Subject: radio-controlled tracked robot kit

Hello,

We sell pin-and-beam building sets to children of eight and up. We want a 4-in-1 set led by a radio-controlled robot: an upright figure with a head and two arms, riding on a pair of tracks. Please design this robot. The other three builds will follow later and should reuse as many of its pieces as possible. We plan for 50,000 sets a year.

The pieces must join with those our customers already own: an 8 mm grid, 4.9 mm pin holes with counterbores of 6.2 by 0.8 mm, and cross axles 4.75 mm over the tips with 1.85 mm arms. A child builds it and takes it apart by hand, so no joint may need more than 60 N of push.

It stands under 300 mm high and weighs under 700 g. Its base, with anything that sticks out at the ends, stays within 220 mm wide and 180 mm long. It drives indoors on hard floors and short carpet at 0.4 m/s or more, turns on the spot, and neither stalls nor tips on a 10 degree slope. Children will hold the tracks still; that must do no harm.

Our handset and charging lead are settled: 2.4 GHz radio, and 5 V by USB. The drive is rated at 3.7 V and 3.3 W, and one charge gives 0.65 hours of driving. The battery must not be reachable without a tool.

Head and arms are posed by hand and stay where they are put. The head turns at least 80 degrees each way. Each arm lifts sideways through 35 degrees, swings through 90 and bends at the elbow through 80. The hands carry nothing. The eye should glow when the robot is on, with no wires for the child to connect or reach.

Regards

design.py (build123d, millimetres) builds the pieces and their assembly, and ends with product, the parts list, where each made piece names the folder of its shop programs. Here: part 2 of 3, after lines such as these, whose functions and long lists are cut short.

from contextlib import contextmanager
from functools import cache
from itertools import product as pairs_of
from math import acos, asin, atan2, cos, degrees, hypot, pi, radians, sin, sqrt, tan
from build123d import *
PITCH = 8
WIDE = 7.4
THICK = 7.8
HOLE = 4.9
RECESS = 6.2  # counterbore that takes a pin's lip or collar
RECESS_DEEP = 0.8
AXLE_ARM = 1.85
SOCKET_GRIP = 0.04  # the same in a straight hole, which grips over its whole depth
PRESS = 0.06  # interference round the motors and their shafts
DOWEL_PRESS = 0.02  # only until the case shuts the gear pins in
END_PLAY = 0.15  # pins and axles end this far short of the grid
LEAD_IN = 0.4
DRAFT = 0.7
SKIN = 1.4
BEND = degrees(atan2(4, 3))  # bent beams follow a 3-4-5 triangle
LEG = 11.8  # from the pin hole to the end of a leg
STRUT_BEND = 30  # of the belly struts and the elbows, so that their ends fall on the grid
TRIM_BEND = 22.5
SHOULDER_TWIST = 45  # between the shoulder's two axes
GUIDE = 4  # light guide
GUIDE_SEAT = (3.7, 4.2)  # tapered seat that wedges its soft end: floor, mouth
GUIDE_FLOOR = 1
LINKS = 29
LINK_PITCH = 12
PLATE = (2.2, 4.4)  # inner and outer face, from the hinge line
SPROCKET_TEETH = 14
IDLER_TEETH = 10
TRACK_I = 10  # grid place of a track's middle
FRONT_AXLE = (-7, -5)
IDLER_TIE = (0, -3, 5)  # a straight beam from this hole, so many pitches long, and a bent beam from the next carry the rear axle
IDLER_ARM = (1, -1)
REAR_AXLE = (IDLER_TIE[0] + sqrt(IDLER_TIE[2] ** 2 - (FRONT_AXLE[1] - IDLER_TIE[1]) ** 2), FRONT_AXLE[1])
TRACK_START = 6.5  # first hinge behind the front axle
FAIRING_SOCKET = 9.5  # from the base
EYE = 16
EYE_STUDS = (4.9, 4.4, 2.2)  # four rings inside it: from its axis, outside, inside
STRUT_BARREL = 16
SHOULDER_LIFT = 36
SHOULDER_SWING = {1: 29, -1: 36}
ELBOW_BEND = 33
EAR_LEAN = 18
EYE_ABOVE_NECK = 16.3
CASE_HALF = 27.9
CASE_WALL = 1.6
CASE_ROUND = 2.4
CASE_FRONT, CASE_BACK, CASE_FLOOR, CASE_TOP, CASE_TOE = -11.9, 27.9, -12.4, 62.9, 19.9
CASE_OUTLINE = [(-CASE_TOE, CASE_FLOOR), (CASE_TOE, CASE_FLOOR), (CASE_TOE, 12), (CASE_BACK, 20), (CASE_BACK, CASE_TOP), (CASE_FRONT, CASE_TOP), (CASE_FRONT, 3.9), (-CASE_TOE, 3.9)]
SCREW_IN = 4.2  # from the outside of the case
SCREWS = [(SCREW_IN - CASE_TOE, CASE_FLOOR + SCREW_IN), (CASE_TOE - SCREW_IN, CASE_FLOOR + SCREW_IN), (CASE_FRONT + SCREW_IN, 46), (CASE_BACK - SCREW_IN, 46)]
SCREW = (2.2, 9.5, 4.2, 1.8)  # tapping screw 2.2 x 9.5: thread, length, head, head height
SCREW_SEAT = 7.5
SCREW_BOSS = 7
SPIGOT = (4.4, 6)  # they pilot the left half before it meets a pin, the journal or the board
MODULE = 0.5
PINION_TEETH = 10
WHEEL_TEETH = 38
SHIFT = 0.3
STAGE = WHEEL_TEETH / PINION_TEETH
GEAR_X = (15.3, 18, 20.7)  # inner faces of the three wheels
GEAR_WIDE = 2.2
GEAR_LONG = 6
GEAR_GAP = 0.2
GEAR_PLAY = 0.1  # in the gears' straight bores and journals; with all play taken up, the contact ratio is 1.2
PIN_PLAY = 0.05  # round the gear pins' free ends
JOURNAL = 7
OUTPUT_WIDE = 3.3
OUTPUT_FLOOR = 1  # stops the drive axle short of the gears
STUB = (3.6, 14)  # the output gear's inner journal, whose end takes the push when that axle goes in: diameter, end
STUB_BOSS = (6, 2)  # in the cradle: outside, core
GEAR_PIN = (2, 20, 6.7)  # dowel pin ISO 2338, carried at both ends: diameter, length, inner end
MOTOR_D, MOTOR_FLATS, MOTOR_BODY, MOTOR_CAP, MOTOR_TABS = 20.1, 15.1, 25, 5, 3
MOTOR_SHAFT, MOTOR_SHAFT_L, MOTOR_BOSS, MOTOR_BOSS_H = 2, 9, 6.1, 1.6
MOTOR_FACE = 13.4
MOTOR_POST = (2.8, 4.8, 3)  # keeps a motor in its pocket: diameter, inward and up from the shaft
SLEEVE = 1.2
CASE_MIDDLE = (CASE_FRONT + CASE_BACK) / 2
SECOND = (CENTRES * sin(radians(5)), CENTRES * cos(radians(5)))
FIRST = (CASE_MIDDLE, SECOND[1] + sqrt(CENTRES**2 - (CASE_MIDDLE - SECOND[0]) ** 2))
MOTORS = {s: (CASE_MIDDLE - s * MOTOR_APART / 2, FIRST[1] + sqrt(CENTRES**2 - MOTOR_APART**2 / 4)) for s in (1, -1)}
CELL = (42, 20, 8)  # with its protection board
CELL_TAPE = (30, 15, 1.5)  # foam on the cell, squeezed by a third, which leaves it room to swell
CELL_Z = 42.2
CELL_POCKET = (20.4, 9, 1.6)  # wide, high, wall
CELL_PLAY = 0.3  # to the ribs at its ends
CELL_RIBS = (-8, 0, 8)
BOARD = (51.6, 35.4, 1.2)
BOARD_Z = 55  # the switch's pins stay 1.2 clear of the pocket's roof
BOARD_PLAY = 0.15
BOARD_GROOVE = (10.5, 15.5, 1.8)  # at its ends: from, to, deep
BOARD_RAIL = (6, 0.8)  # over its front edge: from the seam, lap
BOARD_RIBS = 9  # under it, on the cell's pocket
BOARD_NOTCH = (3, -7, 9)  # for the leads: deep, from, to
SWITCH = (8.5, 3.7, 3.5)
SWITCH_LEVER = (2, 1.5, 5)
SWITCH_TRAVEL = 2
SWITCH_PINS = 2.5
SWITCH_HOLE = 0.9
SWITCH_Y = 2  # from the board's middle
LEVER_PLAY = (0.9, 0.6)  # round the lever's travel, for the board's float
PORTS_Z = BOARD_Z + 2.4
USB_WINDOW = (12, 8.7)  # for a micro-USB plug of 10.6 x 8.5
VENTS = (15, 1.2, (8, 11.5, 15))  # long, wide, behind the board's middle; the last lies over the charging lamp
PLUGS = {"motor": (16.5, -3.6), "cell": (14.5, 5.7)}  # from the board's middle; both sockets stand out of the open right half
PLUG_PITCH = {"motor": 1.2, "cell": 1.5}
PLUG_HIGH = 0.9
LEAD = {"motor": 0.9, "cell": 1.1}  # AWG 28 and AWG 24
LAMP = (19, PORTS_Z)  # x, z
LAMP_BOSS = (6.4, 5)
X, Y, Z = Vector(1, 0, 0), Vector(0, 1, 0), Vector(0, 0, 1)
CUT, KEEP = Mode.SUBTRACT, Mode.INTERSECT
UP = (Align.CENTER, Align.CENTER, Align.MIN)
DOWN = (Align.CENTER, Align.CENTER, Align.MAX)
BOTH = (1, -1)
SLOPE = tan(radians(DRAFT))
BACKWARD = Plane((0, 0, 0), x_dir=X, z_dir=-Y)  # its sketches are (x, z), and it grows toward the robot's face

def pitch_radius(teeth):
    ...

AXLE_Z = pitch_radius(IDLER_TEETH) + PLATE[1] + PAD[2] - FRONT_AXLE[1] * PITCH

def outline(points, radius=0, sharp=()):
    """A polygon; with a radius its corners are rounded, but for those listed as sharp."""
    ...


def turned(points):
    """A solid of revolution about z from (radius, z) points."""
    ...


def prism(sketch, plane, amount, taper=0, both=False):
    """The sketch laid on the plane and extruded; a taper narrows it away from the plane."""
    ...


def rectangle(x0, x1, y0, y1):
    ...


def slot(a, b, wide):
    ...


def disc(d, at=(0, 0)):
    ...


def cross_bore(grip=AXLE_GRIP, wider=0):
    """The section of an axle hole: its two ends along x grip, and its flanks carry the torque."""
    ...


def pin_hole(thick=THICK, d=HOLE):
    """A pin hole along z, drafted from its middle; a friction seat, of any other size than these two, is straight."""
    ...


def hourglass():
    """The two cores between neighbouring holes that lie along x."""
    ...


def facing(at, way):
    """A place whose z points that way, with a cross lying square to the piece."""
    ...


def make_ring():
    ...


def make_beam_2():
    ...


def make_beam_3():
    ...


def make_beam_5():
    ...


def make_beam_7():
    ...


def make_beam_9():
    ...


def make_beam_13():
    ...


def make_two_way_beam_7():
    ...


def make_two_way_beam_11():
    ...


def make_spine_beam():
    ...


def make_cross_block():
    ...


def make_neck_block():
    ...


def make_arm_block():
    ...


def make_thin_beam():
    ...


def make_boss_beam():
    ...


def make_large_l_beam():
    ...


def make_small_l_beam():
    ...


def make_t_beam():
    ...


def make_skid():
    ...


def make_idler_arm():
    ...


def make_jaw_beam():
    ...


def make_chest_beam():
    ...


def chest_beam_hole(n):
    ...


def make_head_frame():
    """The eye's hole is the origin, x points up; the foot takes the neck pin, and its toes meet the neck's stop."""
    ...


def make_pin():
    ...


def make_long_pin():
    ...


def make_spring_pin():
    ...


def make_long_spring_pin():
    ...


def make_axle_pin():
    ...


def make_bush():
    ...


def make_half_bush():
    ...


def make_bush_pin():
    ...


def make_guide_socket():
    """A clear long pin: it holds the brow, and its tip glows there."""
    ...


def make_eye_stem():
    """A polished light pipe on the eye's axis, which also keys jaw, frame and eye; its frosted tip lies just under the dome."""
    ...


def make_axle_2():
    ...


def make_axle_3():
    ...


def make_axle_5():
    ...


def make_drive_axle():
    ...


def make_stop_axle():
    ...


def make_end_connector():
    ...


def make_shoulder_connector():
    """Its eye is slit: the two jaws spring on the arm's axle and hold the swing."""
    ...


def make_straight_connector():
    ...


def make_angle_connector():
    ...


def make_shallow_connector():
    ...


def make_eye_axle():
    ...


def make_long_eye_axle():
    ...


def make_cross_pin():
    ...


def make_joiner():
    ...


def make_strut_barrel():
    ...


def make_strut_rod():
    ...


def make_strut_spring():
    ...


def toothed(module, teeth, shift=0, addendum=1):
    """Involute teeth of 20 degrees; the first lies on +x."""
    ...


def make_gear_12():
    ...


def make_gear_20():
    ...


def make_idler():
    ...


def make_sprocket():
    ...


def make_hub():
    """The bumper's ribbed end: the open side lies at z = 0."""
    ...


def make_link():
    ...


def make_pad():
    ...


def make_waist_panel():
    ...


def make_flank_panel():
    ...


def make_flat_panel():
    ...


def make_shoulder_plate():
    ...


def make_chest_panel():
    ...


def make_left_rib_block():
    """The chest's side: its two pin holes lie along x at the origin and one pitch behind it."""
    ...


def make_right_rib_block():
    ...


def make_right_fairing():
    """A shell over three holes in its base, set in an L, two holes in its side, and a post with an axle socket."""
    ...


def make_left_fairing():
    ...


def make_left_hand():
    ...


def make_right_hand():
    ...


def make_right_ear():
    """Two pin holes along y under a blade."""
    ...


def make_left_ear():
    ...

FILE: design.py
def make_brow():
    """A fork: the pin hole runs along y, the prongs carry two axle holes each."""
    inner, outer = PITCH / 2 - 0.6, PITCH - 0.1
    with BuildPart() as brow:
        add(prism(outline([(-2, -THICK / 2), (2, -THICK / 2), (outer - 0.2, 4.3), (outer - 0.2, 5.3), (inner + 0.2, 5.3), (inner + 0.2, 4.1), (-inner - 0.2, 4.1), (-inner - 0.2, 5.3), (0.2 - outer, 5.3), (0.2 - outer, 4.3)]), BACKWARD, THICK / 2, DRAFT, both=True))
        for s in BOTH:
            cheek = slot((0, PITCH), (PITCH, PITCH), WIDE) + rectangle(-WIDE / 2, 0, PITCH - WIDE / 2, PITCH)
            add(prism(cheek, Plane.YZ, PITCH, both=True) & prism(rectangle(s * inner, s * outer, PITCH - WIDE / 2, PITCH + WIDE / 2), BACKWARD, 2 * PITCH, DRAFT, both=True))
        add(facing((0, 0, 0), Y) * pin_hole(), mode=CUT)
        add([prism(Pos(y, PITCH) * cross_bore(SOCKET_GRIP), Plane.YZ, PITCH, both=True) for y in (0, PITCH)], mode=CUT)
        add(prism(Pos(PITCH / 2, PITCH) * hourglass(), Plane.YZ, PITCH, both=True), mode=CUT)
    return brow.part


def make_eye():
    r, half = EYE / 2, THICK / 2
    with BuildPart() as eye:
        with BuildSketch(Plane.XZ):
            with BuildLine():
                ThreePointArc((r - 0.1, 0.6), (r - 1, 2.6), (r - 3, half))
                Polyline((r - 3, half), (0, half), (0, -half), (3.5, -half), (3.6, half - SKIN), (r - 3, half - SKIN), (r - SKIN - 0.1, 0.6), (r - SKIN, -1.6), (r, -1.6), (r - 0.1, 0.6))
            make_face()
        revolve(axis=Axis.Z)
        at, outside, inside = EYE_STUDS
        with PolarLocations(0, 4, 45):
            add(prism(disc(outside, (at, 0)) - disc(inside, (at, 0)), Plane.XY.offset(-0.4), half) & turned([(0, -1), (r - 1.1, -1), (r - 1.1, 1), (r - 3, half - 1.1), (0, half - 1.1)]))
        add(prism(cross_bore(), Plane.XY.offset(half - SKIN), -THICK, -DRAFT), mode=CUT)
    return eye.part


# Power unit


def case_plan(by=0):
    with BuildSketch() as plan:
        add(outline(CASE_OUTLINE, CASE_ROUND, CASE_OUTLINE[-2:-1]))
        if by:
            offset(amount=-by, kind=Kind.INTERSECTION)
    return plan.sketch


CATCH_X = CASE_HALF - THICK + RECESS_DEEP


def lip_window(s, t):
    """Room for a pin's lip, open through the front (t = -1) or the back wall."""
    room = rectangle(s * (CATCH_X - 1.6), s * CATCH_X, -RECESS / 2, RECESS / 2 + (t < 0))
    return prism(room, BACKWARD.offset(-t * (2 * PITCH - RECESS / 2)), -t * 5 * PITCH)


def guide_seat(s):
    """The tapered hole through a lamp's boss."""
    start, long = CASE_BACK - CASE_WALL - 0.5, CASE_WALL + LAMP_BOSS[1] + 0.6
    return facing((s * LAMP[0], start, LAMP[1]), Y) * turned([(0, 0), (GUIDE_SEAT[0] / 2, 0), (GUIDE_SEAT[1] / 2, long), (0, long)])


def lead_in(d, at, x, s):
    """The chamfer of a hole along x whose mouth lies at x, and which runs on toward s."""
    return facing((x, *at), X * s) * turned([(0, 0), (d / 2 + 0.3, 0), (d / 2 - 0.1, LEAD_IN), (0, LEAD_IN)])


def pin_seat(tight):
    """Each gear pin is pressed into the piece that lies under it while the unit is stacked on its right half, and slides into the other."""
    return GEAR_PIN[0] + (-DOWEL_PRESS if tight else PIN_PLAY)


def case_half(s):
    """One half of the case, on the side s of x = 0."""
    inside, plane = CASE_HALF - CASE_WALL, lambda x: Plane.YZ.offset(s * x)
    post = lambda sketch, x: prism(sketch, plane(x), s * (inside - x + 0.5), -DRAFT)
    hole = lambda d, at, x, deep: prism(disc(d, at), plane(x), s * deep, -DRAFT)
    outside, journal = prism(case_plan(), plane(0), s * CASE_HALF, DRAFT), GEAR_X[2] + OUTPUT_WIDE + GEAR_GAP
    with BuildPart() as case:
        add(outside)
        chamfer(case.faces().sort_by(Axis.X)[-(s > 0)].edges(), 1.6)
        add(prism(case_plan(CASE_WALL), plane(0), s * inside, DRAFT), mode=CUT)
        pin_posts = {SECOND: journal, FIRST: GEAR_X[0] + GEAR_LONG + GEAR_GAP}
        posts = [post(disc(JOURNAL + 3), journal), *[post(disc(4.6, at), x) for at, x in pin_posts.items()]]
        posts += [post(rectangle(CASE_MIDDLE + y - SKIN / 2, CASE_MIDDLE + y + SKIN / 2, CELL_Z + 1, CELL_Z + CELL[2] - 1), CELL[0] / 2 + CELL_PLAY) for y in CELL_RIBS]
        over = BOARD_Z + BOARD[2] + BOARD_PLAY + (inside - BOARD_RAIL[0]) * SLOPE
        posts.append(post(rectangle(CASE_FRONT, CASE_MIDDLE - BOARD[1] / 2 + BOARD_RAIL[1], over, over + SKIN), BOARD_RAIL[0]))
        posts.append(post(disc(MOTOR_POST[0], (MOTORS[-s][0] - s * MOTOR_POST[1], MOTORS[-s][1] + MOTOR_POST[2])), MOTOR_BODY - MOTOR_FACE + GEAR_GAP))
        for y, z in SCREWS:
            wall = y + (SCREW_IN if y > 0 else -SCREW_IN)
            corner = rectangle(y, wall, z, CASE_FLOOR) + slot((y, z), (y, CASE_FLOOR), SCREW_BOSS) if z < 0 else Sketch()
            posts.append(post(slot((y, z), (wall, z), SCREW_BOSS) + corner, 0))
        for t in BOTH:
            posts.append(post(slot((t * 2 * PITCH, 0), (t * CASE_TOE, 0), WIDE) + rectangle(t * (2 * PITCH - WIDE / 2 + 0.1), t * CASE_TOE, -PITCH, 3.5 * (t < 0)), CATCH_X))
            near, far, deep = BOARD_GROOVE
            for z, up in ((BOARD_Z - BOARD_PLAY, -1), (BOARD_Z + BOARD[2] + BOARD_PLAY, 1)):  # the board's groove, with a flared mouth
                nose = BOARD[0] / 2 - deep
                jaw = outline([(s * x, z + up * h) for x, h in ((nose, 0.6), (nose + 0.8, 0), (inside + 0.5, 0), (inside + 0.5, SKIN), (nose, SKIN))])
                posts.append(prism(jaw, BACKWARD.offset(-CASE_MIDDLE - t * near), -t * (far - near)))
        core = prism(case_plan(CASE_WALL / 2), plane(0), s * (inside + 0.6), DRAFT)
        for piece in posts:
            add(piece & core)
        add(prism(disc(LAMP_BOSS[0], (s * LAMP[0], LAMP[1])), BACKWARD.offset(1 - CASE_BACK), -LAMP_BOSS[1] - 1, DRAFT))
        add(guide_seat(s), mode=CUT)
        add([prism(disc(JOURNAL + GEAR_PLAY), plane(journal), s * PITCH), lead_in(JOURNAL + GEAR_PLAY, (0, 0), s * journal, s)], mode=CUT)
        for at, x in pin_posts.items():
            floor = GEAR_PIN[2] + GEAR_PIN[1] + GEAR_GAP * (s > 0)
            add([prism(disc(pin_seat(s < 0), at), plane(floor), -s * PITCH), lead_in(pin_seat(s < 0), at, s * x, s)], mode=CUT)
        for t in BOTH:
            add([hole(HOLE, (t * 2 * PITCH, 0), CATCH_X, PITCH), hole(RECESS, (t * 2 * PITCH, 0), CASE_HALF - RECESS_DEEP, PITCH)], mode=CUT)
            add(lip_window(s, t), mode=CUT)
        for at in SCREWS:
            add(hole(5, at, SCREW_SEAT if s > 0 else SCREW[1] - SCREW_SEAT + 2.5, CASE_HALF), mode=CUT)
            if s > 0:
                add([hole(SCREW[0] + 0.3, at, 0, SCREW_SEAT), prism(disc(SPIGOT[0] + 0.15, at), plane(0), SPIGOT[1] + 0.1, DRAFT), lead_in(SPIGOT[0] + 0.15, at, 0, s)], mode=CUT)
            else:
                r, long = SPIGOT[0] / 2, SPIGOT[1]
                add(facing((0, *at), X) * turned([(0, 0), (r, 0), (r - long * SLOPE, long - 0.8), (r - 0.5, long), (0, long)]))
                add(prism(disc(0.85 * SCREW[0], at), plane(-SPIGOT[1]), s * (SCREW[1] - SCREW_SEAT + 1 + SPIGOT[1]), DRAFT), mode=CUT)
        lever = ((SWITCH_LEVER[0] + SWITCH_TRAVEL) / 2 + LEVER_PLAY[0], SWITCH_LEVER[1] / 2 + LEVER_PLAY[1], SWITCH_Y)
        for long, wide, y in (lever, *[(VENTS[0] / 2, VENTS[1] / 2, y) for y in VENTS[2]]):
            add(prism(rectangle(CASE_MIDDLE + y - wide, CASE_MIDDLE + y + wide, CASE_TOP - 3, CASE_TOP + 1), plane(0), s * long, DRAFT), mode=CUT)
        add(prism(rectangle(CASE_BACK - 3, CASE_BACK + 1, PORTS_Z - USB_WINDOW[1] / 2, PORTS_Z + USB_WINDOW[1] / 2), plane(0), s * USB_WINDOW[0] / 2, DRAFT), mode=CUT)
    return case.part


def make_left_case():
    return case_half(1)


def make_right_case():
    return case_half(-1)


def can(grow=0, at=(0, 0), turn=0):
    """The motor's section."""
    with BuildSketch() as section:
        with Locations(Location(at, turn)):
            Circle(MOTOR_D / 2 + grow)
            Rectangle(2 * MOTOR_D, MOTOR_FLATS + 2 * grow, mode=KEEP)
    return section.sketch


CRADLE_HALF = GEAR_X[0] - GEAR_GAP
CAN_END = MOTOR_BODY - MOTOR_CAP - MOTOR_FACE


def cell_pocket(grow=0):
    wide, high, _ = CELL_POCKET
    return outline([(CASE_MIDDLE + t * (wide / 2 + grow), z) for t, z in ((-1, CELL_Z - grow), (1, CELL_Z - grow), (1, CELL_Z + high + grow), (-1, CELL_Z + high + grow))], 0.8 + grow)


POCKET_ROOF = CELL_Z + CELL_POCKET[1] + CELL_POCKET[2]


def make_cradle():
    """Holds both motors, the gear pins and the output gears' inner journals; a walled pocket parts the cell from motors and board."""
    with BuildPart() as cradle:
        for s in BOTH:
            half = lambda sketch, x: prism(sketch, Plane.YZ, s * x, DRAFT)
            add(half(can(SLEEVE + 0.2, MOTORS[s], 90), CRADLE_HALF))
            add(half(can(SLEEVE + 0.2, MOTORS[-s], 90), CAN_END))
            add(half(disc(4.8, FIRST) + slot(FIRST, SECOND, 1.8) + slot(SECOND, (0, 0), 1.8), CRADLE_HALF))
            add(half(disc(4.2, SECOND) + disc(STUB_BOSS[0]), GEAR_X[1] - GEAR_GAP))
            add(half(cell_pocket(CELL_POCKET[2]), CELL[0] / 2))
            for y in (CASE_MIDDLE + t * BOARD_RIBS for t in BOTH):
                add(half(rectangle(y - 0.8, y + 0.8, POCKET_ROOF - 1, BOARD_Z - BOARD_PLAY), CELL[0] / 2))
        for s in BOTH:
            add(prism(can(-PRESS / 2, MOTORS[s], 90), Plane.YZ.offset(s * MOTOR_FACE), -s * 5 * PITCH, -DRAFT), mode=CUT)
            add(prism(cell_pocket(), Plane.YZ, s * CELL[0] / 2, -DRAFT), mode=CUT)
            add(prism(disc(MOTOR_BOSS + 0.1, MOTORS[s]), Plane.YZ.offset(s * MOTOR_FACE), s * PITCH), mode=CUT)
            for at, x in ((FIRST, CRADLE_HALF), (SECOND, GEAR_X[1] - GEAR_GAP)):
                floor = GEAR_PIN[2] - GEAR_GAP * (s < 0)
                add([prism(disc(pin_seat(s > 0), at), Plane.YZ.offset(s * floor), s * 2 * PITCH), lead_in(pin_seat(s > 0), at, s * x, -s)], mode=CUT)
            add([prism(disc(STUB[0] + GEAR_PLAY), Plane.YZ.offset(s * (STUB[1] - GEAR_GAP)), s * PITCH), lead_in(STUB[0] + GEAR_PLAY, (0, 0), s * (GEAR_X[1] - GEAR_GAP), -s)], mode=CUT)
            add(prism(disc(STUB_BOSS[1]), Plane.YZ.offset(s * STUB[1]), -s * (STUB[1] - 1), DRAFT), mode=CUT)
    return cradle.part


def pinion_teeth(long):
    """Chamfered at the end that slides into mesh."""
    tip = MODULE * (PINION_TEETH / 2 + 1 + SHIFT)
    return prism(toothed(MODULE, PINION_TEETH, SHIFT), Plane.XY, long) & turned([(0, 0), (tip + 0.5, 0), (tip + 0.5, long - 0.6), (tip - 0.7, long), (0, long)])


def wheel_teeth(wide):
    return prism(toothed(MODULE, WHEEL_TEETH, -SHIFT), Plane.XY, wide)


def make_pinion():
    with BuildPart() as pinion:
        add(pinion_teeth(OUTPUT_WIDE))
        Cylinder((MOTOR_SHAFT - PRESS) / 2, PITCH, mode=CUT)
    return pinion.part


def make_compound_gear():
    with BuildPart() as gear:
        add(wheel_teeth(GEAR_WIDE))
        add(pinion_teeth(GEAR_LONG))
        r = (GEAR_PIN[0] + GEAR_PLAY) / 2
        add(turned([(0, 0), (r + 0.3, 0), (r, 0.3), (r, GEAR_LONG), (0, GEAR_LONG)]), mode=CUT)
    return gear.part


def make_output_gear():
    with BuildPart() as gear:
        add(wheel_teeth(OUTPUT_WIDE))
        outer, inner, stub = CASE_HALF - GEAR_X[2], STUB[1] - GEAR_X[2], STUB[0] / 2
        add(turned([(0, inner), (stub - 0.3, inner), (stub, inner + 0.3), (stub, 0), (JOURNAL / 2, 0), (JOURNAL / 2, outer - 0.3), (JOURNAL / 2 - 0.3, outer), (0, outer)]))
        add(turned([(4.4, OUTPUT_WIDE), (4.6, 1.6), (7.2, 1.6), (7.4, OUTPUT_WIDE)]), mode=CUT)
        add(prism(cross_bore(), Plane.XY.offset(OUTPUT_FLOOR), PITCH, -DRAFT), mode=CUT)
    return gear.part


def make_gear_pin():
    with BuildPart() as dowel:
        Cylinder(GEAR_PIN[0] / 2, GEAR_PIN[1], align=UP)
        chamfer(dowel.edges().filter_by(GeomType.CIRCLE), 0.2)
    return dowel.part


def make_screw():
    d, long, head, high = SCREW
    with BuildPart() as screw:
        add(turned([(0, -long), (0.2, -long), (d / 2, 1.76 - long), (d / 2, 0), (head / 2, 0), (head / 2, 1), (1.4, high), (0, high)]))
        with Locations((0, 0, high)):
            Box(2, 0.5, 2, mode=CUT)
            Box(0.5, 2, 2, mode=CUT)
    return screw.part


MOTOR_TAB_AT = 0.33 * MOTOR_D


def make_motor():
    with BuildPart() as motor:
        add(prism(can(), Plane.XY, MOTOR_CAP - MOTOR_BODY))
        fillet(motor.faces().sort_by(Axis.Z)[-1].edges(), 0.9)
        add(prism(can(-0.5), Plane.XY.offset(MOTOR_CAP - MOTOR_BODY), -MOTOR_CAP))
        Cylinder(MOTOR_BOSS / 2, MOTOR_BOSS_H, align=UP)
        Cylinder(MOTOR_SHAFT / 2 + 0.02, 2 * MOTOR_BOSS_H + 2, mode=CUT)
        with Locations((0, 0, -MOTOR_BODY)):
            Cylinder(MOTOR_BOSS / 2, MOTOR_TABS / 2, align=DOWN)
        with Locations(*[(s * MOTOR_TAB_AT, 0, -MOTOR_BODY) for s in BOTH]):
            Box(0.4, 2, MOTOR_TABS, align=DOWN)
    return motor.part


def make_motor_shaft():
    with BuildPart() as rotor:
        with Locations((0, 0, -MOTOR_BOSS_H - 0.9)):
            Cylinder(MOTOR_SHAFT / 2, MOTOR_SHAFT_L + MOTOR_BOSS_H + 0.9, align=UP)
        chamfer(rotor.edges().group_by(Axis.Z)[-1], 0.2)
    return rotor.part


def make_cell():
    with BuildPart() as cell:
        Box(*CELL, align=UP)
        fillet(cell.edges().filter_by(Axis.X), 0.3 * CELL[2])
    return cell.part


def make_cell_tape():
    with BuildPart() as tape:
        Box(*CELL_TAPE, align=UP)
    return tape.part


def board_plan():
    """All leads come up through a notch in its left end."""
    x, y, (deep, start, stop) = BOARD[0] / 2, BOARD[1] / 2, BOARD_NOTCH
    return outline([(x, -y), (x, start), (x - deep, start), (x - deep, stop), (x, stop), (x, y), (-x, y), (-x, -y)], 1)


def make_board():
    with BuildPart() as board:
        add(prism(board_plan(), Plane.XY, BOARD[2]))
        with Locations(*[(n * SWITCH_PINS, SWITCH_Y) for n in (-1, 0, 1)]):
            Cylinder(SWITCH_HOLE / 2, PITCH, mode=CUT)
    return board.part


def make_switch():
    with BuildPart() as body:
        Box(*SWITCH, align=UP)
        with Locations((0, 0, SWITCH[2])):
            Box(SWITCH_LEVER[0] + SWITCH_TRAVEL + 0.2, SWITCH_LEVER[1] + 0.2, 2, mode=CUT)
        with Locations(*[(n * SWITCH_PINS, 0, 0) for n in (-1, 0, 1)]):
            Box(0.6, 0.4, BOARD[2] + 1, align=DOWN)
    return body.part


def make_switch_lever():
    with BuildPart() as lever:
        with Locations((-SWITCH_TRAVEL / 2, 0, SWITCH[2] - 0.95)):
            Box(*SWITCH_LEVER[:2], SWITCH_LEVER[2] + 0.95, align=UP)
    return lever.part


# The parts list

BLACK, DARK, GREY, LIGHT = "#26282b plastic", "#55585c plastic", "#9c9d9f plastic", "#d0d2d4 plastic"
ORANGE, TAN, BLUE, RED, WHITE = "#f28c12 plastic", "#dcc07e plastic", "#1f6fc4 plastic", "#c4201c plastic", "#ecebe6 plastic"
ABS, POM = "ABS", "acetal (POM)"
MOTOR_NAME = "small brushed DC motor 130, 3.7 V, 13000 rpm"
SWITCH_NAME = "miniature slide switch SS-12D00G5, SPDT, 0.5 A"

MADE = {
    "Ring": (make_ring, ABS, BLACK),
    "Grey ring": (make_ring, ABS, GREY),
    "Orange ring": (make_ring, ABS, ORANGE),
    "Beam 2": (make_beam_2, ABS, BLACK),
    "Grey beam 2": (make_beam_2, ABS, LIGHT),
    "Beam 3": (make_beam_3, ABS, BLACK),
    "Beam 5": (make_beam_5, ABS, BLACK),
    "Beam 7": (make_beam_7, ABS, BLACK),
    "Beam 9": (make_beam_9, ABS, BLACK),
    "Beam 13": (make_beam_13, ABS, BLACK),
    "Two-way beam 7": (make_two_way_beam_7, ABS, BLACK),
    "Two-way beam 11": (make_two_way_beam_11, ABS, BLACK),
    "Spine beam": (make_spine_beam, ABS, DARK),
    "Cross block": (make_cross_block, ABS, GREY),
    "Neck block": (make_neck_block, ABS, BLACK),
    "Arm block": (make_arm_block, ABS, BLACK),
    "Thin beam": (make_thin_beam, ABS, LIGHT),
    "Boss beam": (make_boss_beam, ABS, GREY),
    "Large L beam": (make_large_l_beam, ABS, BLACK),
    "Small L beam": (make_small_l_beam, ABS, BLACK),
    "T beam": (make_t_beam, ABS, BLACK),
    "Grey T beam": (make_t_beam, ABS, GREY),
    "Skid": (make_skid, ABS, BLACK),
    "Idler arm": (make_idler_arm, ABS, BLACK),
    "Jaw beam": (make_jaw_beam, ABS, GREY),
    "Chest beam": (make_chest_beam, ABS, ORANGE),
    "Head frame": (make_head_frame, ABS, BLACK),
    "Pin": (make_pin, POM, BLACK),
    "Blue pin": (make_pin, POM, BLUE),
    "Long pin": (make_long_pin, POM, BLUE),
    "Black long pin": (make_long_pin, POM, BLACK),
    "Spring pin": (make_spring_pin, POM, BLACK),
    "Long spring pin": (make_long_spring_pin, POM, BLUE),
    "Axle pin": (make_axle_pin, POM, RED),
    "Black axle pin": (make_axle_pin, POM, BLACK),
    "Bush pin": (make_bush_pin, POM, BLACK),
    "Cross pin": (make_cross_pin, POM, GREY),
    "Guide socket": (make_guide_socket, "PC", "#2f9bf0 clear"),
    "Eye stem": (make_eye_stem, "PC", "clear"),
    "Axle 2": (make_axle_2, POM, RED),
    "Axle 3": (make_axle_3, POM, LIGHT),
    "Black axle 3": (make_axle_3, POM, BLACK),
    "Axle 5": (make_axle_5, POM, BLACK),
    "Red axle 5": (make_axle_5, POM, RED),
    "Drive axle": (make_drive_axle, POM, DARK),
    "Stop axle": (make_stop_axle, POM, GREY),
    "Tan stop axle": (make_stop_axle, POM, TAN),
    "Bush": (make_bush, ABS, BLACK),
    "Half bush": (make_half_bush, ABS, BLACK),
    "End connector": (make_end_connector, ABS, BLACK),
    "Shoulder connector": (make_shoulder_connector, POM, BLACK),
    "Straight connector": (make_straight_connector, ABS, GREY),
    "Angle connector": (make_angle_connector, ABS, GREY),
    "Elbow connector": (make_angle_connector, ABS, LIGHT),
    "Shallow connector": (make_shallow_connector, ABS, GREY),
    "Eye axle": (make_eye_axle, ABS, GREY),
    "Long eye axle": (make_long_eye_axle, ABS, LIGHT),
    "Joiner": (make_joiner, ABS, BLACK),
    "Strut barrel": (make_strut_barrel, ABS, DARK),
    "Strut rod": (make_strut_rod, ABS, GREY),
    "Strut spring": (make_strut_spring, "stainless steel 304", "stainless steel"),
    "Gear 12": (make_gear_12, POM, BLACK),
    "Gear 20": (make_gear_20, POM, TAN),
    "Sprocket": (make_sprocket, ABS, ORANGE),
    "Idler": (make_idler, ABS, ORANGE),
    "Hub": (make_hub, ABS, GREY),
    "Track link": (make_link, POM, GREY),
    "Track pad": (make_pad, "TPE", "#4b5154 rubber"),
    "Waist panel": (make_waist_panel, ABS, LIGHT),
    "Flank panel": (make_flank_panel, ABS, LIGHT),
    "Flat panel": (make_flat_panel, ABS, LIGHT),
    "Shoulder plate": (make_shoulder_plate, ABS, LIGHT),
    "Chest panel": (make_chest_panel, ABS, ORANGE),
    "Left rib block": (make_left_rib_block, ABS, GREY),
    "Right rib block": (make_right_rib_block, ABS, GREY),
    "Left fairing": (make_left_fairing, ABS, LIGHT),
    "Right fairing": (make_right_fairing, ABS, LIGHT),
    "Left hand": (make_left_hand, ABS, LIGHT),
    "Right hand": (make_right_hand, ABS, LIGHT),
    "Left ear": (make_left_ear, ABS, LIGHT),
    "Right ear": (make_right_ear, ABS, LIGHT),
    "Brow": (make_brow, ABS, LIGHT),
    "Eye": (make_eye, "PC", "#8fa8f0 clear"),
    "Left case": (make_left_case, ABS, LIGHT),
    "Right case": (make_right_case, ABS, LIGHT),
    "Motor cradle": (make_cradle, ABS, BLACK),
    "Pinion": (make_pinion, POM, WHITE),
    "Compound gear": (make_compound_gear, POM, WHITE),
    "Output gear": (make_output_gear, POM, ORANGE),
    "Board": (make_board, "FR4", "green"),
}
SPRUNG = ("Spring pin", "Long spring pin", "Shoulder connector")  # thin-walled and slit, so that they spring
BOUGHT = {
    "Motor": (make_motor, {"bought": MOTOR_NAME, "material": "steel", "finish": "zinc steel", "grams": 16.6}),
    "Motor shaft": (make_motor_shaft, {"bought": MOTOR_NAME, "material": "steel", "finish": "steel", "grams": 0.27}),
    "Gear pin": (make_gear_pin, {"bought": "ISO2338 2x20"}),
    "Case screw": (make_screw, {"bought": "TAPPING 2.2x9.5"}),
    "Cell": (make_cell, {"bought": "lithium polymer pouch cell 802040, 3.7 V, 650 mAh, 15 C, with protection board, thermistor, AWG 24 leads and a 3 A plug", "material": "cell in aluminium foil", "finish": "aluminium", "grams": 14}),
    "Cell tape": (make_cell_tape, {"bought": "single-sided foam tape 1.5 mm", "material": "foam", "finish": "white", "grams": 0.07}),
    "Switch": (make_switch, {"bought": SWITCH_NAME, "material": "zinc steel", "finish": "zinc steel", "grams": 0.24}),
    "Switch lever": (make_switch_lever, {"bought": SWITCH_NAME, "material": "pom", "finish": "black plastic", "grams": 0.04}),
}


@cache
def built(make):
    return make()


def shape_of(piece):
    return built((MADE.get(piece) or BOUGHT[piece])[0])


# The building instructions: every copy with its place, its body and the way it comes from

SIDE = {1: "left", -1: "right"}
places, body_of, joins, order = {}, {}, [], []
open_steps, open_bodies = [order], ["frame"]


def grid(i, j, k):
    return Vector(i * PITCH, j * PITCH, AXLE_Z + k * PITCH)


def pose(at, x, y=None, z=None):
    """A place from its x direction and either its y or its z direction."""
    return Plane(at, x_dir=x, z_dir=z if y is None else x.cross(y)).location


def turn(a, b, angle):
    """The unit vectors a and b, turned from a toward b."""
    return a * cos(radians(angle)) + b * sin(radians(angle)), b * cos(radians(angle)) - a * sin(radians(angle))


def lay(piece, place):
    copy = f"{piece}-{sum(name.rpartition('-')[0] == piece for name in places) + 1}"
    places[copy], body_of[copy] = place, open_bodies[-1]
    return copy


def step(copies, way, travel=3 * PITCH, **more):
    open_steps[-1].append({"put": copies, **({"from": [round(v, 5) for v in way], "travel": travel} if way and open_steps[-1] else {}), **more})


def put(piece, way, *where, travel=3 * PITCH):
    """One building step: copies of one piece that all come from the same way."""
    copies = [lay(piece, place) for place in where]
    step(copies, way, travel)
    return copies[0]


def peg(piece, way, *where, toward=None):
    """Pins, by their collars; a long pin's long end points toward."""
    return put(piece, way, *[facing(at, toward or way) for at in where])


@contextmanager
def group(name, way, travel=8 * PITCH):
    open_steps.append([])
    yield
    order.append({"group": name, "steps": open_steps.pop()})
    step(["@" + name], way if any("put" in s for s in open_steps[-1]) else None, travel)


@contextmanager
def body(name):
    open_bodies.append(name)
    yield
    open_bodies.pop()


def across(s, x, at, angle=0):
    """On an axis along x, on the side s; at is (y, z) from the drive axle, and angle turns from +y to +z."""
    return pose(Vector(s * x, at[0], AXLE_Z + at[1]), Y * cos(angle) + Z * sin(angle), z=X * s)


# Track: it lies tight on the floor run and the front run, and hangs a little on the rear run

WHEELS = {"front": (Vector(FRONT_AXLE) * PITCH, IDLER_TEETH), "rear": (Vector(REAR_AXLE) * PITCH, IDLER_TEETH), "top": (Vector(0, 0), SPROCKET_TEETH)}


def track_runs(sag_radius):
    """The hinge line as (curvature, length), from under the front wheel backward."""
    front, rear, top = (centre for centre, _ in WHEELS.values())
    small, large = pitch_radius(IDLER_TEETH), pitch_radius(SPROCKET_TEETH)
    a, b, apart = sag_radius + small, sag_radius + large, (top - rear).length
    slope = lambda v: atan2(v.Y, v.X)
    leave = slope(top - rear) - acos((a * a + apart**2 - b * b) / (2 * a * apart)) + pi / 2
    sag = acos((a * a + b * b - apart**2) / (2 * a * b))
    reach = (top - front).length
    down = slope(top - front) + pi + asin((large - small) / reach)
    return [(0, (rear - front).length), (1 / small, small * leave), (-1 / sag_radius, sag_radius * sag), (1 / large, large * (down - leave + sag)), (0, sqrt(reach**2 - (large - small) ** 2)), (1 / small, small * (2 * pi - down))]


def on_track(runs, along):
    y, z, heading = FRONT_AXLE[0] * PITCH, FRONT_AXLE[1] * PITCH - pitch_radius(IDLER_TEETH), 0
    for curvature, length in runs * 2:
        part = max(0, min(length, along))
        turn = curvature * part
        chord = 2 * sin(turn / 2) / curvature if curvature else part
        y, z, heading, along = y + chord * cos(heading + turn / 2), z + chord * sin(heading + turn / 2), heading + turn, along - length
    return y, z

def track_hinges():
    """The rear run's sag is what closes the chain."""
    low, high = 4 * LINK_PITCH, 100 * LINK_PITCH
    for _ in range(30):
        runs = track_runs(radius := sqrt(low * high))
        along, hinges = TRACK_START, [on_track(runs, TRACK_START)]
        for _ in range(LINKS):
            for _ in range(8):
                y, z = on_track(runs, along)
                along += LINK_PITCH - hypot(y - hinges[-1][0], z - hinges[-1][1])
            hinges.append(on_track(runs, along))
        low, high = (low, radius) if along - TRACK_START > sum(length for _, length in runs) else (radius, high)
    return [Vector(hinge) for hinge in hinges[:-1]]


HINGES = track_hinges()
CLOSING_LINK, CLOSING_SLANT = 21, 45  # on the front run
PADDED = [*range(1, LINKS - 3, 2), LINKS - 3, LINKS - 1]


def wheel_angle(name):
    """Where a notch of that wheel holds a bar."""
    centre, teeth = WHEELS[name]
    seated = min((hinge - centre for hinge in HINGES), key=lambda v: abs(v.length - pitch_radius(teeth)))
    return atan2(seated.Y, seated.X)


def meshed(wheel_at, wheel_turn, pinion_at):
    """The angle at which a pinion meshes with that wheel."""
    between = atan2(pinion_at[1] - wheel_at[1], pinion_at[0] - wheel_at[0])
    return between + pi + pi / PINION_TEETH - (wheel_turn - between) * STAGE


DRIVE_TURN = wheel_angle("top")
SECOND_TURN = meshed((0, 0), DRIVE_TURN, SECOND)
FIRST_TURN = meshed(SECOND, SECOND_TURN, FIRST)
BOARD_AT = Vector(0, CASE_MIDDLE, AXLE_Z + BOARD_Z)
SWITCH_AT = BOARD_AT + Y * SWITCH_Y + Z * BOARD[2]


def gear_pins(s, seat):
    for at in (FIRST, SECOND):
        joins.append([put("Gear pin", X, across(s, GEAR_PIN[2], at)), seat, "press"])


def gear_train(s):
    """One side's wheels, from the lowest up."""
    train = [("first gear", "Compound gear", FIRST, FIRST_TURN), ("second gear", "Compound gear", SECOND, SECOND_TURN), ("sprocket", "Output gear", (0, 0), DRIVE_TURN)]
    for x, (moves, piece, at, turn) in list(zip(GEAR_X, train))[::s]:
        with body(f"{SIDE[s]} {moves}"):
            put(piece, X, across(s, x, at, turn), travel=5 * PITCH)


def power_unit():
    """The right half lies on its outer face and all is stacked into it from above, so that no loose gear is turned over.
    The leads are plugged in while half of the board still stands out of it; the left half goes on empty."""
    gear_pins(-1, put("Right case", None, Pos(0, 0, AXLE_Z)))
    gear_train(-1)
    with group("gearbox", X):
        cradle = put("Motor cradle", None, Pos(0, 0, AXLE_Z))
        for s in BOTH:
            side, seat = SIDE[s], across(s, MOTOR_FACE, MOTORS[s], pi / 2)
            motor = lay("Motor", seat)
            with body(f"{side} rotor"):
                rotor = lay("Motor shaft", seat)
                step([motor, rotor], X * -s, 6 * PITCH)
                pinion = put("Pinion", X * s, across(s, MOTOR_FACE + MOTOR_BOSS_H + GEAR_GAP, MOTORS[s], meshed(FIRST, FIRST_TURN, MOTORS[s])))
            joins.extend([[motor, cradle, "press"], [pinion, rotor, "press"]])
        gear_pins(1, cradle)
    gear_train(1)
    with group("cell", X):
        cell = put("Cell", None, Pos(0, CASE_MIDDLE, AXLE_Z + CELL_Z))
        joins.append([put("Cell tape", Z, Pos(0, CASE_MIDDLE, AXLE_Z + CELL_Z + CELL[2])), cell, "glue"])
    with group("board", X):
        board, switch = put("Board", None, Pos(BOARD_AT)), lay("Switch", Pos(SWITCH_AT))
        with body("switch lever"):
            step([switch, lay("Switch lever", Pos(SWITCH_AT))], Z)
        joins.append([switch, board, "solder"])
    put("Left case", X, Pos(0, 0, AXLE_Z), travel=8 * PITCH)
    put("Case screw", X, *[across(1, SCREW_SEAT, at) for at in SCREWS], travel=5 * PITCH)


def track_unit(s):
    side, out, at = SIDE[s], X * s, lambda i, j, k: grid(s * i, j, k)
    lengthwise = lambda i, j, k: pose(at(i, j, k), Y, z=X)
    peg("Long pin", out, at(3.5, -2, 0), at(3.5, 2, 0))
    put("Two-way beam 7", out, pose(at(4, -3, 0), Y, z=Z))
    put("Beam 7", out, lengthwise(5, -3, 0))
    peg("Pin", Z, at(4, -1, 0.5))
    peg("Black long pin", Z, at(4, 3, 0.5), toward=-Z)
    put("Beam 5", Z, pose(at(4, -1, 1), Y, z=Z))
    peg("Pin", out, at(5.5, -1, 0), at(5.5, 1, 0), at(5.5, 3, 0))
    axles = {name: lambda i, name=name: across(s, i * PITCH, tuple(WHEELS[name][0]), wheel_angle(name)) for name in WHEELS}
    with group(f"{side} track frame", out):
        put("Beam 9", None, lengthwise(7, -7, -4))
        peg("Pin", out, at(7.5, -7, -4))
        put("Large L beam", out, pose(at(8, -7, -3), Y, -Z))
        peg("Pin", -out, at(7.5, -7, -3), at(7.5, -3, -3))
        peg("Long pin", -out, at(7.5, -6, -3))
        put("Beam 7", -out, lengthwise(7, -7, -3))
        peg("Pin", -out, at(6.5, -6, -4), at(6.5, 0, -4), at(6.5, 1, -4))
        with group(f"{side} skid", -out):
            put("Skid", None, pose(at(7, -10, -5), Y, -Z))
            with body(f"{side} front wheel"):
                put("Stop axle", -out, axles["front"](6.5), travel=6 * PITCH)
            peg("Pin", -out, at(6.5, -6, -5))
            peg("Black axle pin", -out, at(6.5, -5, -5), toward=out)
            put("T beam", -out, pose(at(6, -6, -5), Z, z=X))
        put("Large L beam", -out, pose(at(6, 0, 0), -Z, -Y))
        put("Large L beam", -out, pose(at(6, 1, 0), -Z, Y))
        tie, arm_end, rear = IDLER_TIE[:2], at(7, *IDLER_ARM), at(7, *REAR_AXLE)
        with group(f"{side} tie pin", out):
            put("Ring", None, facing(at(7, *tie), X))
            peg("Long pin", out, at(7.5, *tie), toward=-out)
        peg("Pin", out, at(6.5, *IDLER_ARM))
        chord = (arm_end - rear).normalized()
        upper, inside = turn(chord, X.cross(chord), BEND / 2)
        put("Idler arm", out, pose(arm_end - upper * 3 * PITCH, upper, inside))
        put("Beam 7", out, pose(at(8, *tie), (rear - at(7, *tie)).normalized(), z=X))
        peg("Pin", out, at(7.5, -2, -3))
        put("Beam 2", out, lengthwise(8, -2, -3))
        with body(f"{side} rear wheel"):
            put("Tan stop axle", -out, axles["rear"](6.5), travel=6 * PITCH)
    with body(f"{side} sprocket"):
        put("Drive axle", out, axles["top"]((GEAR_X[2] + OUTPUT_FLOOR - END_PLAY) / PITCH), travel=10 * PITCH)
    for name, piece, moves, bushes in (("top", "Sprocket", "sprocket", (7, 8, 9)), ("front", "Idler", "front wheel", (9,)), ("rear", "Idler", "rear wheel", (9,))):
        with body(f"{side} {moves}"):
            for i in bushes:
                put("Bush", out, axles[name](i), travel=6 * PITCH)
            put(piece, out, axles[name](TRACK_I), travel=4 * PITCH)
            put("Half bush", out, axles[name](TRACK_I + 0.75))
    links = []
    for a, b in zip(HINGES, HINGES[1:] + HINGES[:1]):
        run, middle = Vector(0, *tuple(b - a)[:2]).normalized(), (a + b) / 2
        links.append(lay("Track link", pose(at(TRACK_I, middle.X / PITCH, middle.Y / PITCH), X, -run)))
    for n in range(LINKS - 1):  # each link's claws snap over the bar of the one before
        link = links[CLOSING_LINK - 1 - n]
        step([link], Plane(places[link]).z_dir, PITCH)
    last = Plane(places[links[CLOSING_LINK]])  # it is hooked on at a slant, and its bar swung up into the claws behind
    slant, off = turn(last.y_dir, last.z_dir, CLOSING_SLANT)
    swing = {"at": list(last.origin + last.y_dir * LINK_PITCH / 2), "axis": list(last.x_dir), "angle": CLOSING_SLANT}
    step([links[CLOSING_LINK]], None, turn=swing, path=[list(off * 4.6), list(slant * 2 * LINK_PITCH)])
    joins.extend([a, b, "snap"] for a, b in zip(links, links[1:] + links[:1]))
    for n in PADDED:
        joins.append([put("Track pad", Plane(places[links[n]]).z_dir, places[links[n]] * Pos(0, 0, PLATE[1]), travel=PITCH), links[n], "press"])


def bumper():
    put("Beam 9", -Z, pose(grid(-4, 3, -1), X, z=Z))  # the rear cross member
    with group("cross member", Z):
        put("Beam 7", None, pose(grid(-3, -3, 0), X, z=Z))
        peg("Pin", -Z, grid(-3, -3, -0.5), grid(3, -3, -0.5))
        put("Two-way beam 7", -Z, pose(grid(-3, -3, -1), X, z=Z))
        peg("Pin", Z, grid(-2, -3, 0.5), grid(2, -3, 0.5))
        put("Two-way beam 11", Z, pose(grid(-5, -3, 1), X, z=Y))
        peg("Pin", -Z, grid(-4, -3, 0.5), grid(4, -3, 0.5))
    peg("Black long pin", -Y, grid(-2, -3.5, -1), grid(2, -3.5, -1))
    with group("bumper", -Y):
        put("Flat panel", None, Pos(grid(0, -4, -2)))
        for s in BOTH:
            put("Black axle 3", X * s, facing(grid(2.5 * s, -4, -2), X * s))
            put("Hub", X * s, facing(grid(3.5 * s, -4, -2) + X * s * 0.1, X * s))
        peg("Pin", Z, grid(-3, -4, -0.5), grid(3, -4, -0.5))
        put("Beam 13", Z, pose(grid(-6, -4, 0), X, z=Z))
    with group("bumper trim", -Y):
        put("Shallow connector", None, pose(grid(0, -5, -1 - 2 * tan(radians(TRIM_BEND / 2))), *turn(X, Z, TRIM_BEND / 2)))
        for s in BOTH:
            rise, _ = turn(X * s, Z, TRIM_BEND / 2)
            put("Eye axle", rise, pose(grid(2 * s, -5, -1), -rise, z=Y))


def torso_half(s):
    out, at = X * s, lambda i, j, k: grid(s * i, j, k)
    with group(f"{SIDE[s]} torso half", out):
        put("Spine beam", None, pose(at(2, -2, 2), Z, z=X))
        peg("Pin", -out, at(1.5, -2, 14), at(1.5, -2, 16))
        put("Beam 5", -out, pose(at(1, -3, 14), Y, z=X))
        put("Beam 3", -out, pose(at(1, -3, 16), Y, z=X))
        peg("Pin", out, at(1.5, -1, 14), at(1.5, 0, 14))
        peg("Long pin", out, at(1.5, -1, 16))
        put("Two-way beam 7", out, pose(at(2, -1, 11), Z, z=Y))
        put("Beam 9", out, pose(at(2, 0, 10), Z, z=X))
        peg("Pin", out, at(1.5, 1, 14))
        put("Two-way beam 7", out, pose(at(2, 1, 12), Z, z=X))
        peg("Long pin", -out, at(1.5, 0, 16), toward=out)
        peg("Pin", -out, at(1.5, 0, 18))
        put("Grey T beam", -out, pose(at(1, 0, 18), -Z, z=X))
        put(f"{SIDE[s].title()} rib block", out, Pos(at(3, -1, 16)))
        peg("Blue pin", out, at(2.5, 0, 11))
        put("Cross block", out, pose(at(3, 0, 11), Y, z=X))
        peg("Pin", out, at(2.5, -2, 2))
        put("Cross block", out, pose(at(3, -2, 2), -Z, z=X))
        if s < 0:
            peg("Long pin", -out, at(0.5, -1, 18), toward=-out)


STRUT_KNEE = 5 + 2 * cos(radians(STRUT_BEND))
CROSSBAR = STRUT_KNEE + 4


def crossbar():
    with group("crossbar", -Y):
        middle = grid(0, -3, CROSSBAR)
        put("Chest beam", None, pose(middle, Y, Z))
        low, high = (middle + Vector(0, *tuple(chest_beam_hole(n))[:2]) for n in (1, 2))
        rise = (high - low).normalized()
        peg("Long pin", -X, low - X * PITCH / 2, toward=X)
        put("Grey beam 2", -X, pose(low - X * PITCH, rise, z=X))
        put("Grey beam 2", X, pose(low + X * PITCH, rise, z=X))
        put("Axle 3", X, pose(high - X * 1.5 * PITCH, rise, z=X), travel=4 * PITCH)
        put("Black axle 3", X, facing(middle - X * 1.5 * PITCH, X))
        for s in BOTH:
            out, at = X * s, lambda i, k: grid(s * i, -3, k)
            put("Straight connector", out, pose(at(2, CROSSBAR), X, z=Z))
            put("Axle 2", out, facing(at(2.5, CROSSBAR), out))
            put("Gear 12", out, facing(at(4, CROSSBAR), out))
            put("Black axle 3", -Z, facing(at(2, CROSSBAR - 1.5), Z))
            put("End connector", Z, pose(at(2, CROSSBAR + 2), -Z, z=X))
            put("Joiner", -Z, facing(at(2, CROSSBAR - 1.5), Z))
            put("Axle 2", -Z, facing(at(2, STRUT_KNEE + 0.5), Z))
            down = (at(1, 5) - at(2, STRUT_KNEE)).normalized()
            put("Angle connector", -Z, pose(at(2, STRUT_KNEE), down, z=down.cross(Z)))
            put("Eye axle", down, pose(at(1, 5), -down, z=Y), travel=PITCH + 1)


def torso():
    with group("torso", Z, 12 * PITCH):
        put("Flat panel", None, pose(grid(0, -2, 7), Z, Y))
        peg("Long pin", Y, grid(-1, -1.5, 9), grid(1, -1.5, 9))
        put("Beam 3", Y, pose(grid(-1, -1, 9), X, z=Y))
        for s in BOTH:
            put("Cross block", Y, pose(grid(s, 0, 9), Z, z=Y))
        for s in (-1, 1):
            out, at = X * s, lambda i, j, k: grid(s * i, j, k)
            peg("Long pin", out, at(1.5, -2, 4), at(1.5, -2, 8), at(1.5, 0, 10))
            peg("Pin", out, at(1.5, -2, 10))
            torso_half(s)
            if s < 0:
                put("Neck block", X, pose(grid(0, -1, 18), Y, z=X))
            put("Flank panel", out, pose(at(4, 0, 6), Z * s, -out))
            put("Grey ring", out, facing(at(3, 0, 10), out))
        put("Axle 5", X, facing(grid(-2.5, 1, 18), X), travel=6 * PITCH)
        peg("Pin", Y, *[grid(i, 1.5, k) for i in (-2, 2) for k in (13, 15)])
        put("Flat panel", Y, pose(grid(0, 2, 14), -X, -Y))  # the back
        peg("Pin", -Y, grid(-2, -1.5, 17), grid(2, -1.5, 17))
        put("Beam 9", -Y, pose(grid(-4, -2, 17), X, z=Y))
        with group("chest", -Y):
            put("Chest panel", None, Pos(grid(0, -3, 14)))
            peg("Long pin", -X, grid(-0.5, -2, 18), toward=X)
            for s in BOTH:
                put("Ring", X * s, facing(grid(s, -2, 18), X))
        put("Red axle 5", X, facing(grid(-2.5, -3, 14), X), travel=6 * PITCH)
        put("Axle 5", X, facing(grid(-2.5, -3, 16), X), travel=6 * PITCH)
        for s in BOTH:
            out, at = X * s, lambda i, j, k: grid(s * i, j, k)
            put("Thin beam", out, pose(at(1.75, -3, 14), Z, z=X))
            put("Boss beam", out, pose(at(2.25, -3, 14), Z, z=-out))
            put("Cross pin", out, pose(at(3, -3, 15), X, z=Z))
            peg("Axle pin", -Z, at(3, -3, 14.5))
            put("Bush pin", -Z, facing(at(3, -3, 13.5) + Z * 0.1, Z))
            put("Shoulder plate", out, Pos(at(4, -3, 15)))
        peg("Pin", -Y, grid(-1, -2.5, 5), grid(1, -2.5, 5))
        crossbar()
    peg("Long pin", -Y, grid(-3, -3.5, 1), grid(3, -3.5, 1), toward=Y)
    peg("Pin", -Y, grid(-2, -2.5, 3), grid(2, -2.5, 3))
    put("Waist panel", -Y, Pos(grid(0, -4, 1)), travel=4 * PITCH)


def arm_axes(s):
    """The shoulder's pivot and link, and the arm's origin with its axes: a along the gear's axle, b to the elbow, c up."""
    link, level = turn(-Z, X * s, SHOULDER_LIFT)
    a, ahead = turn(Y, level, SHOULDER_TWIST)
    b, c = turn(link, ahead, SHOULDER_SWING[s])
    pivot = grid(4 * s, -1, 17)
    return pivot, link, pivot + (link * 3 - a) * PITCH, a, b, c


def arm(s):
    side, (pivot, link, origin, a, b, c) = SIDE[s], arm_axes(s)
    at = lambda i, j, k: origin + (a * i + b * j + c * k) * PITCH
    holds[f"{side} shoulder lift"] = [peg("Spring pin", Y, pivot - Y * PITCH / 2)]
    with group(f"{side} arm", Y, 12 * PITCH), body(f"{side} arm"):
        put("Small L beam", None, pose(at(2, 4, -1), -b, a))
        peg("Pin", c, at(2, 2, -0.5))
        put("Arm block", c, pose(at(2, 0, 0), b, z=a))
        put("Black axle 3", c, pose(at(2, 1, -1.5), a, z=c), travel=4 * PITCH)
        holds[f"{side} elbow"] = [peg("Long spring pin", c, at(2, 4, -0.5))]
        forearm, _ = turn(b, -a, ELBOW_BEND)
        stump, _ = turn(-b, a, ELBOW_BEND - STRUT_BEND)
        with group(f"{side} forearm", c), body(f"{side} forearm"):
            holds[f"{side} elbow"].append(put("Elbow connector", None, pose(at(2, 4, 0), stump, z=stump.cross(forearm))))
            put("Axle 2", forearm, pose(at(2, 4, 0) + forearm * PITCH / 2, c, z=forearm))
            put(f"{side.title()} hand", forearm, pose(at(2, 4, 0) + forearm * (LEG + 0.1), forearm, z=c))
        with group(f"{side} elbow cap", c):
            put("Beam 2", None, pose(at(2, 4, 1), a, z=c))
            put("Axle 3", -c, pose(at(3, 4, -1.5), a, z=c))
            put("Long eye axle", -c, pose(at(3, 4, 0), a, z=c))
        holds[f"{side} shoulder swing"] = [put("Axle 5", -a, pose(at(-0.5, 0, 0), b, z=a), travel=5 * PITCH)]
        put("Bush", a, pose(at(3, 0, 0), b, z=a))
        with group(f"{side} strut", a):  # both eyes are fast to the upper arm: in this build it is only a sprung spacer
            put("Strut barrel", None, pose(at(4, 0, 0), b, z=a))
            put("Strut spring", b, pose(at(4, 0, 0) + b * STRUT_BARREL, a, z=b))
            put("Strut rod", b, pose(at(4, 4, 0), -b, z=a))
        put("Bush", a, pose(at(5, 4, 0), b, z=a))
        put(f"{side.title()} fairing", c, pose(at(2, 1, 1) - a * FAIRING_SOCKET, a, z=c))
        with group(f"{side} shoulder link", -a), body(f"{side} shoulder"):
            holds[f"{side} shoulder swing"].append(put("Shoulder connector", None, pose(at(1, 0, 0), -link, z=a)))
            put("Axle 2", -link, pose(pivot + link * PITCH / 2, Y, z=link))
            holds[f"{side} shoulder lift"].append(put("End connector", -link, pose(pivot, link, z=Y)))
        put("Gear 20", -a, pose(at(0, 0, 0), b, z=a))
    out = X * s
    peg("Long pin", out, grid(2.5 * s, 0, 17))
    put("Ring", out, facing(grid(3 * s, 0, 17), X))
    plate = lay("Shoulder plate", pose(grid(4 * s, 0, 17), X, -Z))
    open_steps[-1].append({"put": [plate], "path": [list(out * (PITCH + 1)), list(Y * 6 * PITCH)]})


NECK = grid(0, 0, 18.5)
EYE_AT = NECK + Z * EYE_ABOVE_NECK
GUIDE_ENDS = {1: EYE_AT + Y * (1.5 * PITCH + GUIDE_FLOOR), -1: EYE_AT + Y * (PITCH / 2 + GUIDE_FLOOR) + Z * 2 * PITCH}  # on the axes of eye and brow
holds = {}


def jaw_hole(s, n):
    return EYE_AT + turn(X * s, -Z, BEND / 2)[0] * n * PITCH


def head():
    with group("head", Z), body("head"):
        layer, crown = lambda j: Y * j * PITCH, EYE_AT + Z * 2 * PITCH
        put("Head frame", None, pose(EYE_AT, Z, z=Y))
        holds["neck"] = [peg("Axle pin", -Z, NECK, toward=Z), "Neck block-1"]
        with group("jaw", Y):
            put("Jaw beam", None, pose(EYE_AT + layer(1), X, -Z))
            peg("Eye stem", Y, GUIDE_ENDS[1] - Y * GUIDE_FLOOR)
        for s in BOTH:
            low, high = jaw_hole(s, 2), crown + X * s * PITCH
            chord = (high - low).normalized()
            corner = (low + high) / 2 + Y.cross(chord) * s * sqrt((2 * PITCH) ** 2 - ((high - low).length / 2) ** 2)
            cheek, temple = (corner - low).normalized(), (high - corner).normalized()
            ear, lean = corner + temple * PITCH, turn(Z, X * s, EAR_LEAN)
            peg("Pin", Y, high + layer(0.5))
            put("Beam 3", Y, pose(corner + layer(1), temple, z=Y))
            peg("Pin", -Y, ear + layer(0.5))
            put(f"{SIDE[s].title()} ear", -Y, pose(ear, lean[0], z=lean[1]))
            peg("Blue pin", Y, ear + lean[0] * PITCH + layer(0.5))
            put("Grey ring", Y, facing(ear + lean[0] * PITCH + layer(1), Y))
            peg("Long pin", -Y, corner + layer(0.5))
            peg("Black long pin" if s > 0 else "Long pin", -Y, low + layer(0.5))
            for j in (0, -1):
                put("Beam 3", -Y, pose(low + layer(j), cheek, z=Y))
            peg("Long pin", Y, low + cheek * PITCH + layer(0.5), toward=-Y)
            put("Orange ring", Y, facing(low + cheek * PITCH + layer(1), Y))
        peg("Guide socket", Y, GUIDE_ENDS[-1] - Y * GUIDE_FLOOR)
        put("Brow", -Y, Pos(crown + layer(-1)))
        put("Eye", -Y, facing(EYE_AT + layer(-1), -Y))


power_unit()
for s in BOTH:
    track_unit(s)
bumper()
torso()
for s in BOTH:
    arm(s)
head()


# A pin snaps into its hole by its lip, and an axle grips in its cross hole.
# The long end of a long pin grips its first piece by its ribs, and its lip catches behind the second.


def shank(kind, start, end, way=Z):
    """Points just outside a pin's shank or between an axle's arms, half a pitch apart, each with the kind of join."""
    aside = (X + Y if way == Z else Y + Z).normalized() * {"snap": HOLE / 2 + 0.45, "press": AXLE_ARM + 0.15}[kind]
    return [(way * (n + 0.5) * PITCH / 2 + aside, kind) for n in range(round(2 * start), round(2 * end))]


GRIPS = {
    make_pin: shank("snap", -1, 1),
    make_long_pin: shank("snap", -1, 0) + shank("press", 0, 1) + shank("snap", 1, 2),
    make_spring_pin: shank("snap", -1, 1),
    make_long_spring_pin: shank("snap", -1, 2),
    make_axle_pin: shank("snap", -1, 0) + shank("press", 0, 1),
    make_guide_socket: shank("snap", -2, -1) + shank("press", -1, 0),
    make_eye_stem: shank("press", -3, 0),
    make_cross_pin: shank("snap", -1.5, -0.5, X) + shank("snap", 0.5, 1.5, X),
    make_eye_axle: shank("press", 0.5, 1.5, X),
    make_long_eye_axle: shank("press", 0.5, 2.5, X),
    **{make: shank("press", 0, units) for make, units in ((make_axle_2, 2), (make_axle_3, 3), (make_axle_5, 5), (make_stop_axle, 5), (make_drive_axle, 9.5))},
}


def piece_of(copy):
    return copy.rpartition("-")[0]


def gripped():
    """Each pin or axle with the pieces of its own body that close round it."""
    boxes = {piece: shape_of(piece).bounding_box(optimal=False) for piece in MADE}
    frames = {copy: Plane(place) for copy, place in places.items() if piece_of(copy) in MADE}
    found = []
    for copy, frame in frames.items():
        points = [(frame.from_local_coords(p), kind) for p, kind in GRIPS.get(MADE[piece_of(copy)][0], [])]
        for other, own in frames.items() if points else ():
            box = boxes[piece_of(other)]
            if other != copy and body_of[other] == body_of[copy] and (own.origin - frame.origin).length < box.diagonal + 10 * PITCH:
                local = [(own.to_local_coords(p), kind) for p, kind in points]
                kinds = [kind for p, kind in local if all(a < v < b for a, v, b in zip(box.min, p, box.max)) and shape_of(piece_of(other)).is_inside(p)]
                found += [[copy, other, kind] for kind in kinds[:1]]
    return found


def copies(piece):
    return [place * shape_of(piece) for copy, place in places.items() if piece_of(copy) == piece]


def of(moving, piece):
    return next(copy for copy in places if body_of[copy] == moving and piece_of(copy) == piece)


def hinge(name, on, moves, at, axis, **more):
    return {"name": name, "type": "hinge", "on": on, "moves": moves, "at": list(at), "axis": list(axis), **more}


def cable(d, finish, *runs):
    """Runs are (body, point) or (body, point, direction); without a direction it follows its neighbours."""
    points = [Vector(run[1]) for run in runs]
    ways = [Vector(run[2]) if len(run) > 2 else points[n + 1] - points[n - 1] for n, run in enumerate(runs)]
    return {"d": d, "finish": finish, "through": [[run[0], list(p), list(w.normalized())] for run, p, w in zip(runs, points, ways)]}


def light_guide(s):
    """A clear TPU rod from a lamp, sliding through the waist panel; the left one ends on the eye's stem, the right one on the brow's pin."""
    at = lambda x, y, z: Vector(s * x, y, AXLE_Z + z)
    lamp, waist, socket_at = at(LAMP[0], CASE_BACK - CASE_WALL, LAMP[1]), grid(4 * s, -3, 3), GUIDE_ENDS[s]
    nape = [at(5, 42, 149)] if s > 0 else [at(7, 47, 152), at(3, 31, 174)]
    return cable(
        GUIDE,
        "#2f9bf0 clear",
        ("frame", lamp, Y),
        ("frame", lamp + Y * PITCH, Y),
        ("frame", at(16, 42.5, 53), Vector(-0.45 * s, 0.8, -0.8)),
        ("frame", at(14, 45, 43), Vector(0.15 * s, -0.1, -1)),
        ("frame", at(21, 39, 32)),
        ("frame", at(34, 29, 26)),
        ("frame", at(41, 10, 24.5)),
        ("frame", at(38.6, -9, 24), Vector(-0.45 * s, -1, 0)),
        ("frame", waist + Y * 4 + X * s * 0.4, Vector(-0.15 * s, -1, 0)),
        ("frame", waist - Y * 3, Vector(0, -1, 0.1)),
        ("frame", at(33, -35, 28), Vector(0.25 * s, -0.9, 1)),
        ("frame", at(36, -37.5, 37), Vector(0.35 * s, 0.2, 1)),
        ("frame", at(39.5, -28, 48)),
        ("frame", at(42, -14, 55)),
        ("frame", at(42, -1, 64)),
        ("frame", at(36, 11, 76)),
        ("frame", at(27, 26, 94)),
        ("frame", at(16, 45, 107)),  # this bow is the slack that the neck's turn takes up
        ("frame", at(8, 53, 126)),
        *[("head", p) for p in nape],
        ("head", socket_at + Y * PITCH, -Y),
        ("head", socket_at, -Y),
    )


def lead(colour, plug, pole, *start):
    """A wire that rises through the board's notch to one pole of a plug; start lists its first points, from the drive axle."""
    x, y = PLUGS[plug][0], PLUGS[plug][1] + pole * PLUG_PITCH[plug]
    notch, end = BOARD_AT + Vector(BOARD[0] / 2 - BOARD_NOTCH[0] / 2 + 0.3, y, 0), BOARD_AT + Vector(x + 0.5, y, BOARD[2] + PLUG_HIGH)
    points = [Vector(p) + Z * AXLE_Z for p in start]
    over = notch + Vector(-3.3, 0, 3.6)
    return cable(LEAD[plug], f"{colour} plastic", ("frame", points[0], points[1] - points[0]), *[("frame", p) for p in points[1:]], ("frame", notch - Z * 2.5, Z), ("frame", notch + Z * 0.3, Z), ("frame", over, -X), ("frame", end, -X))
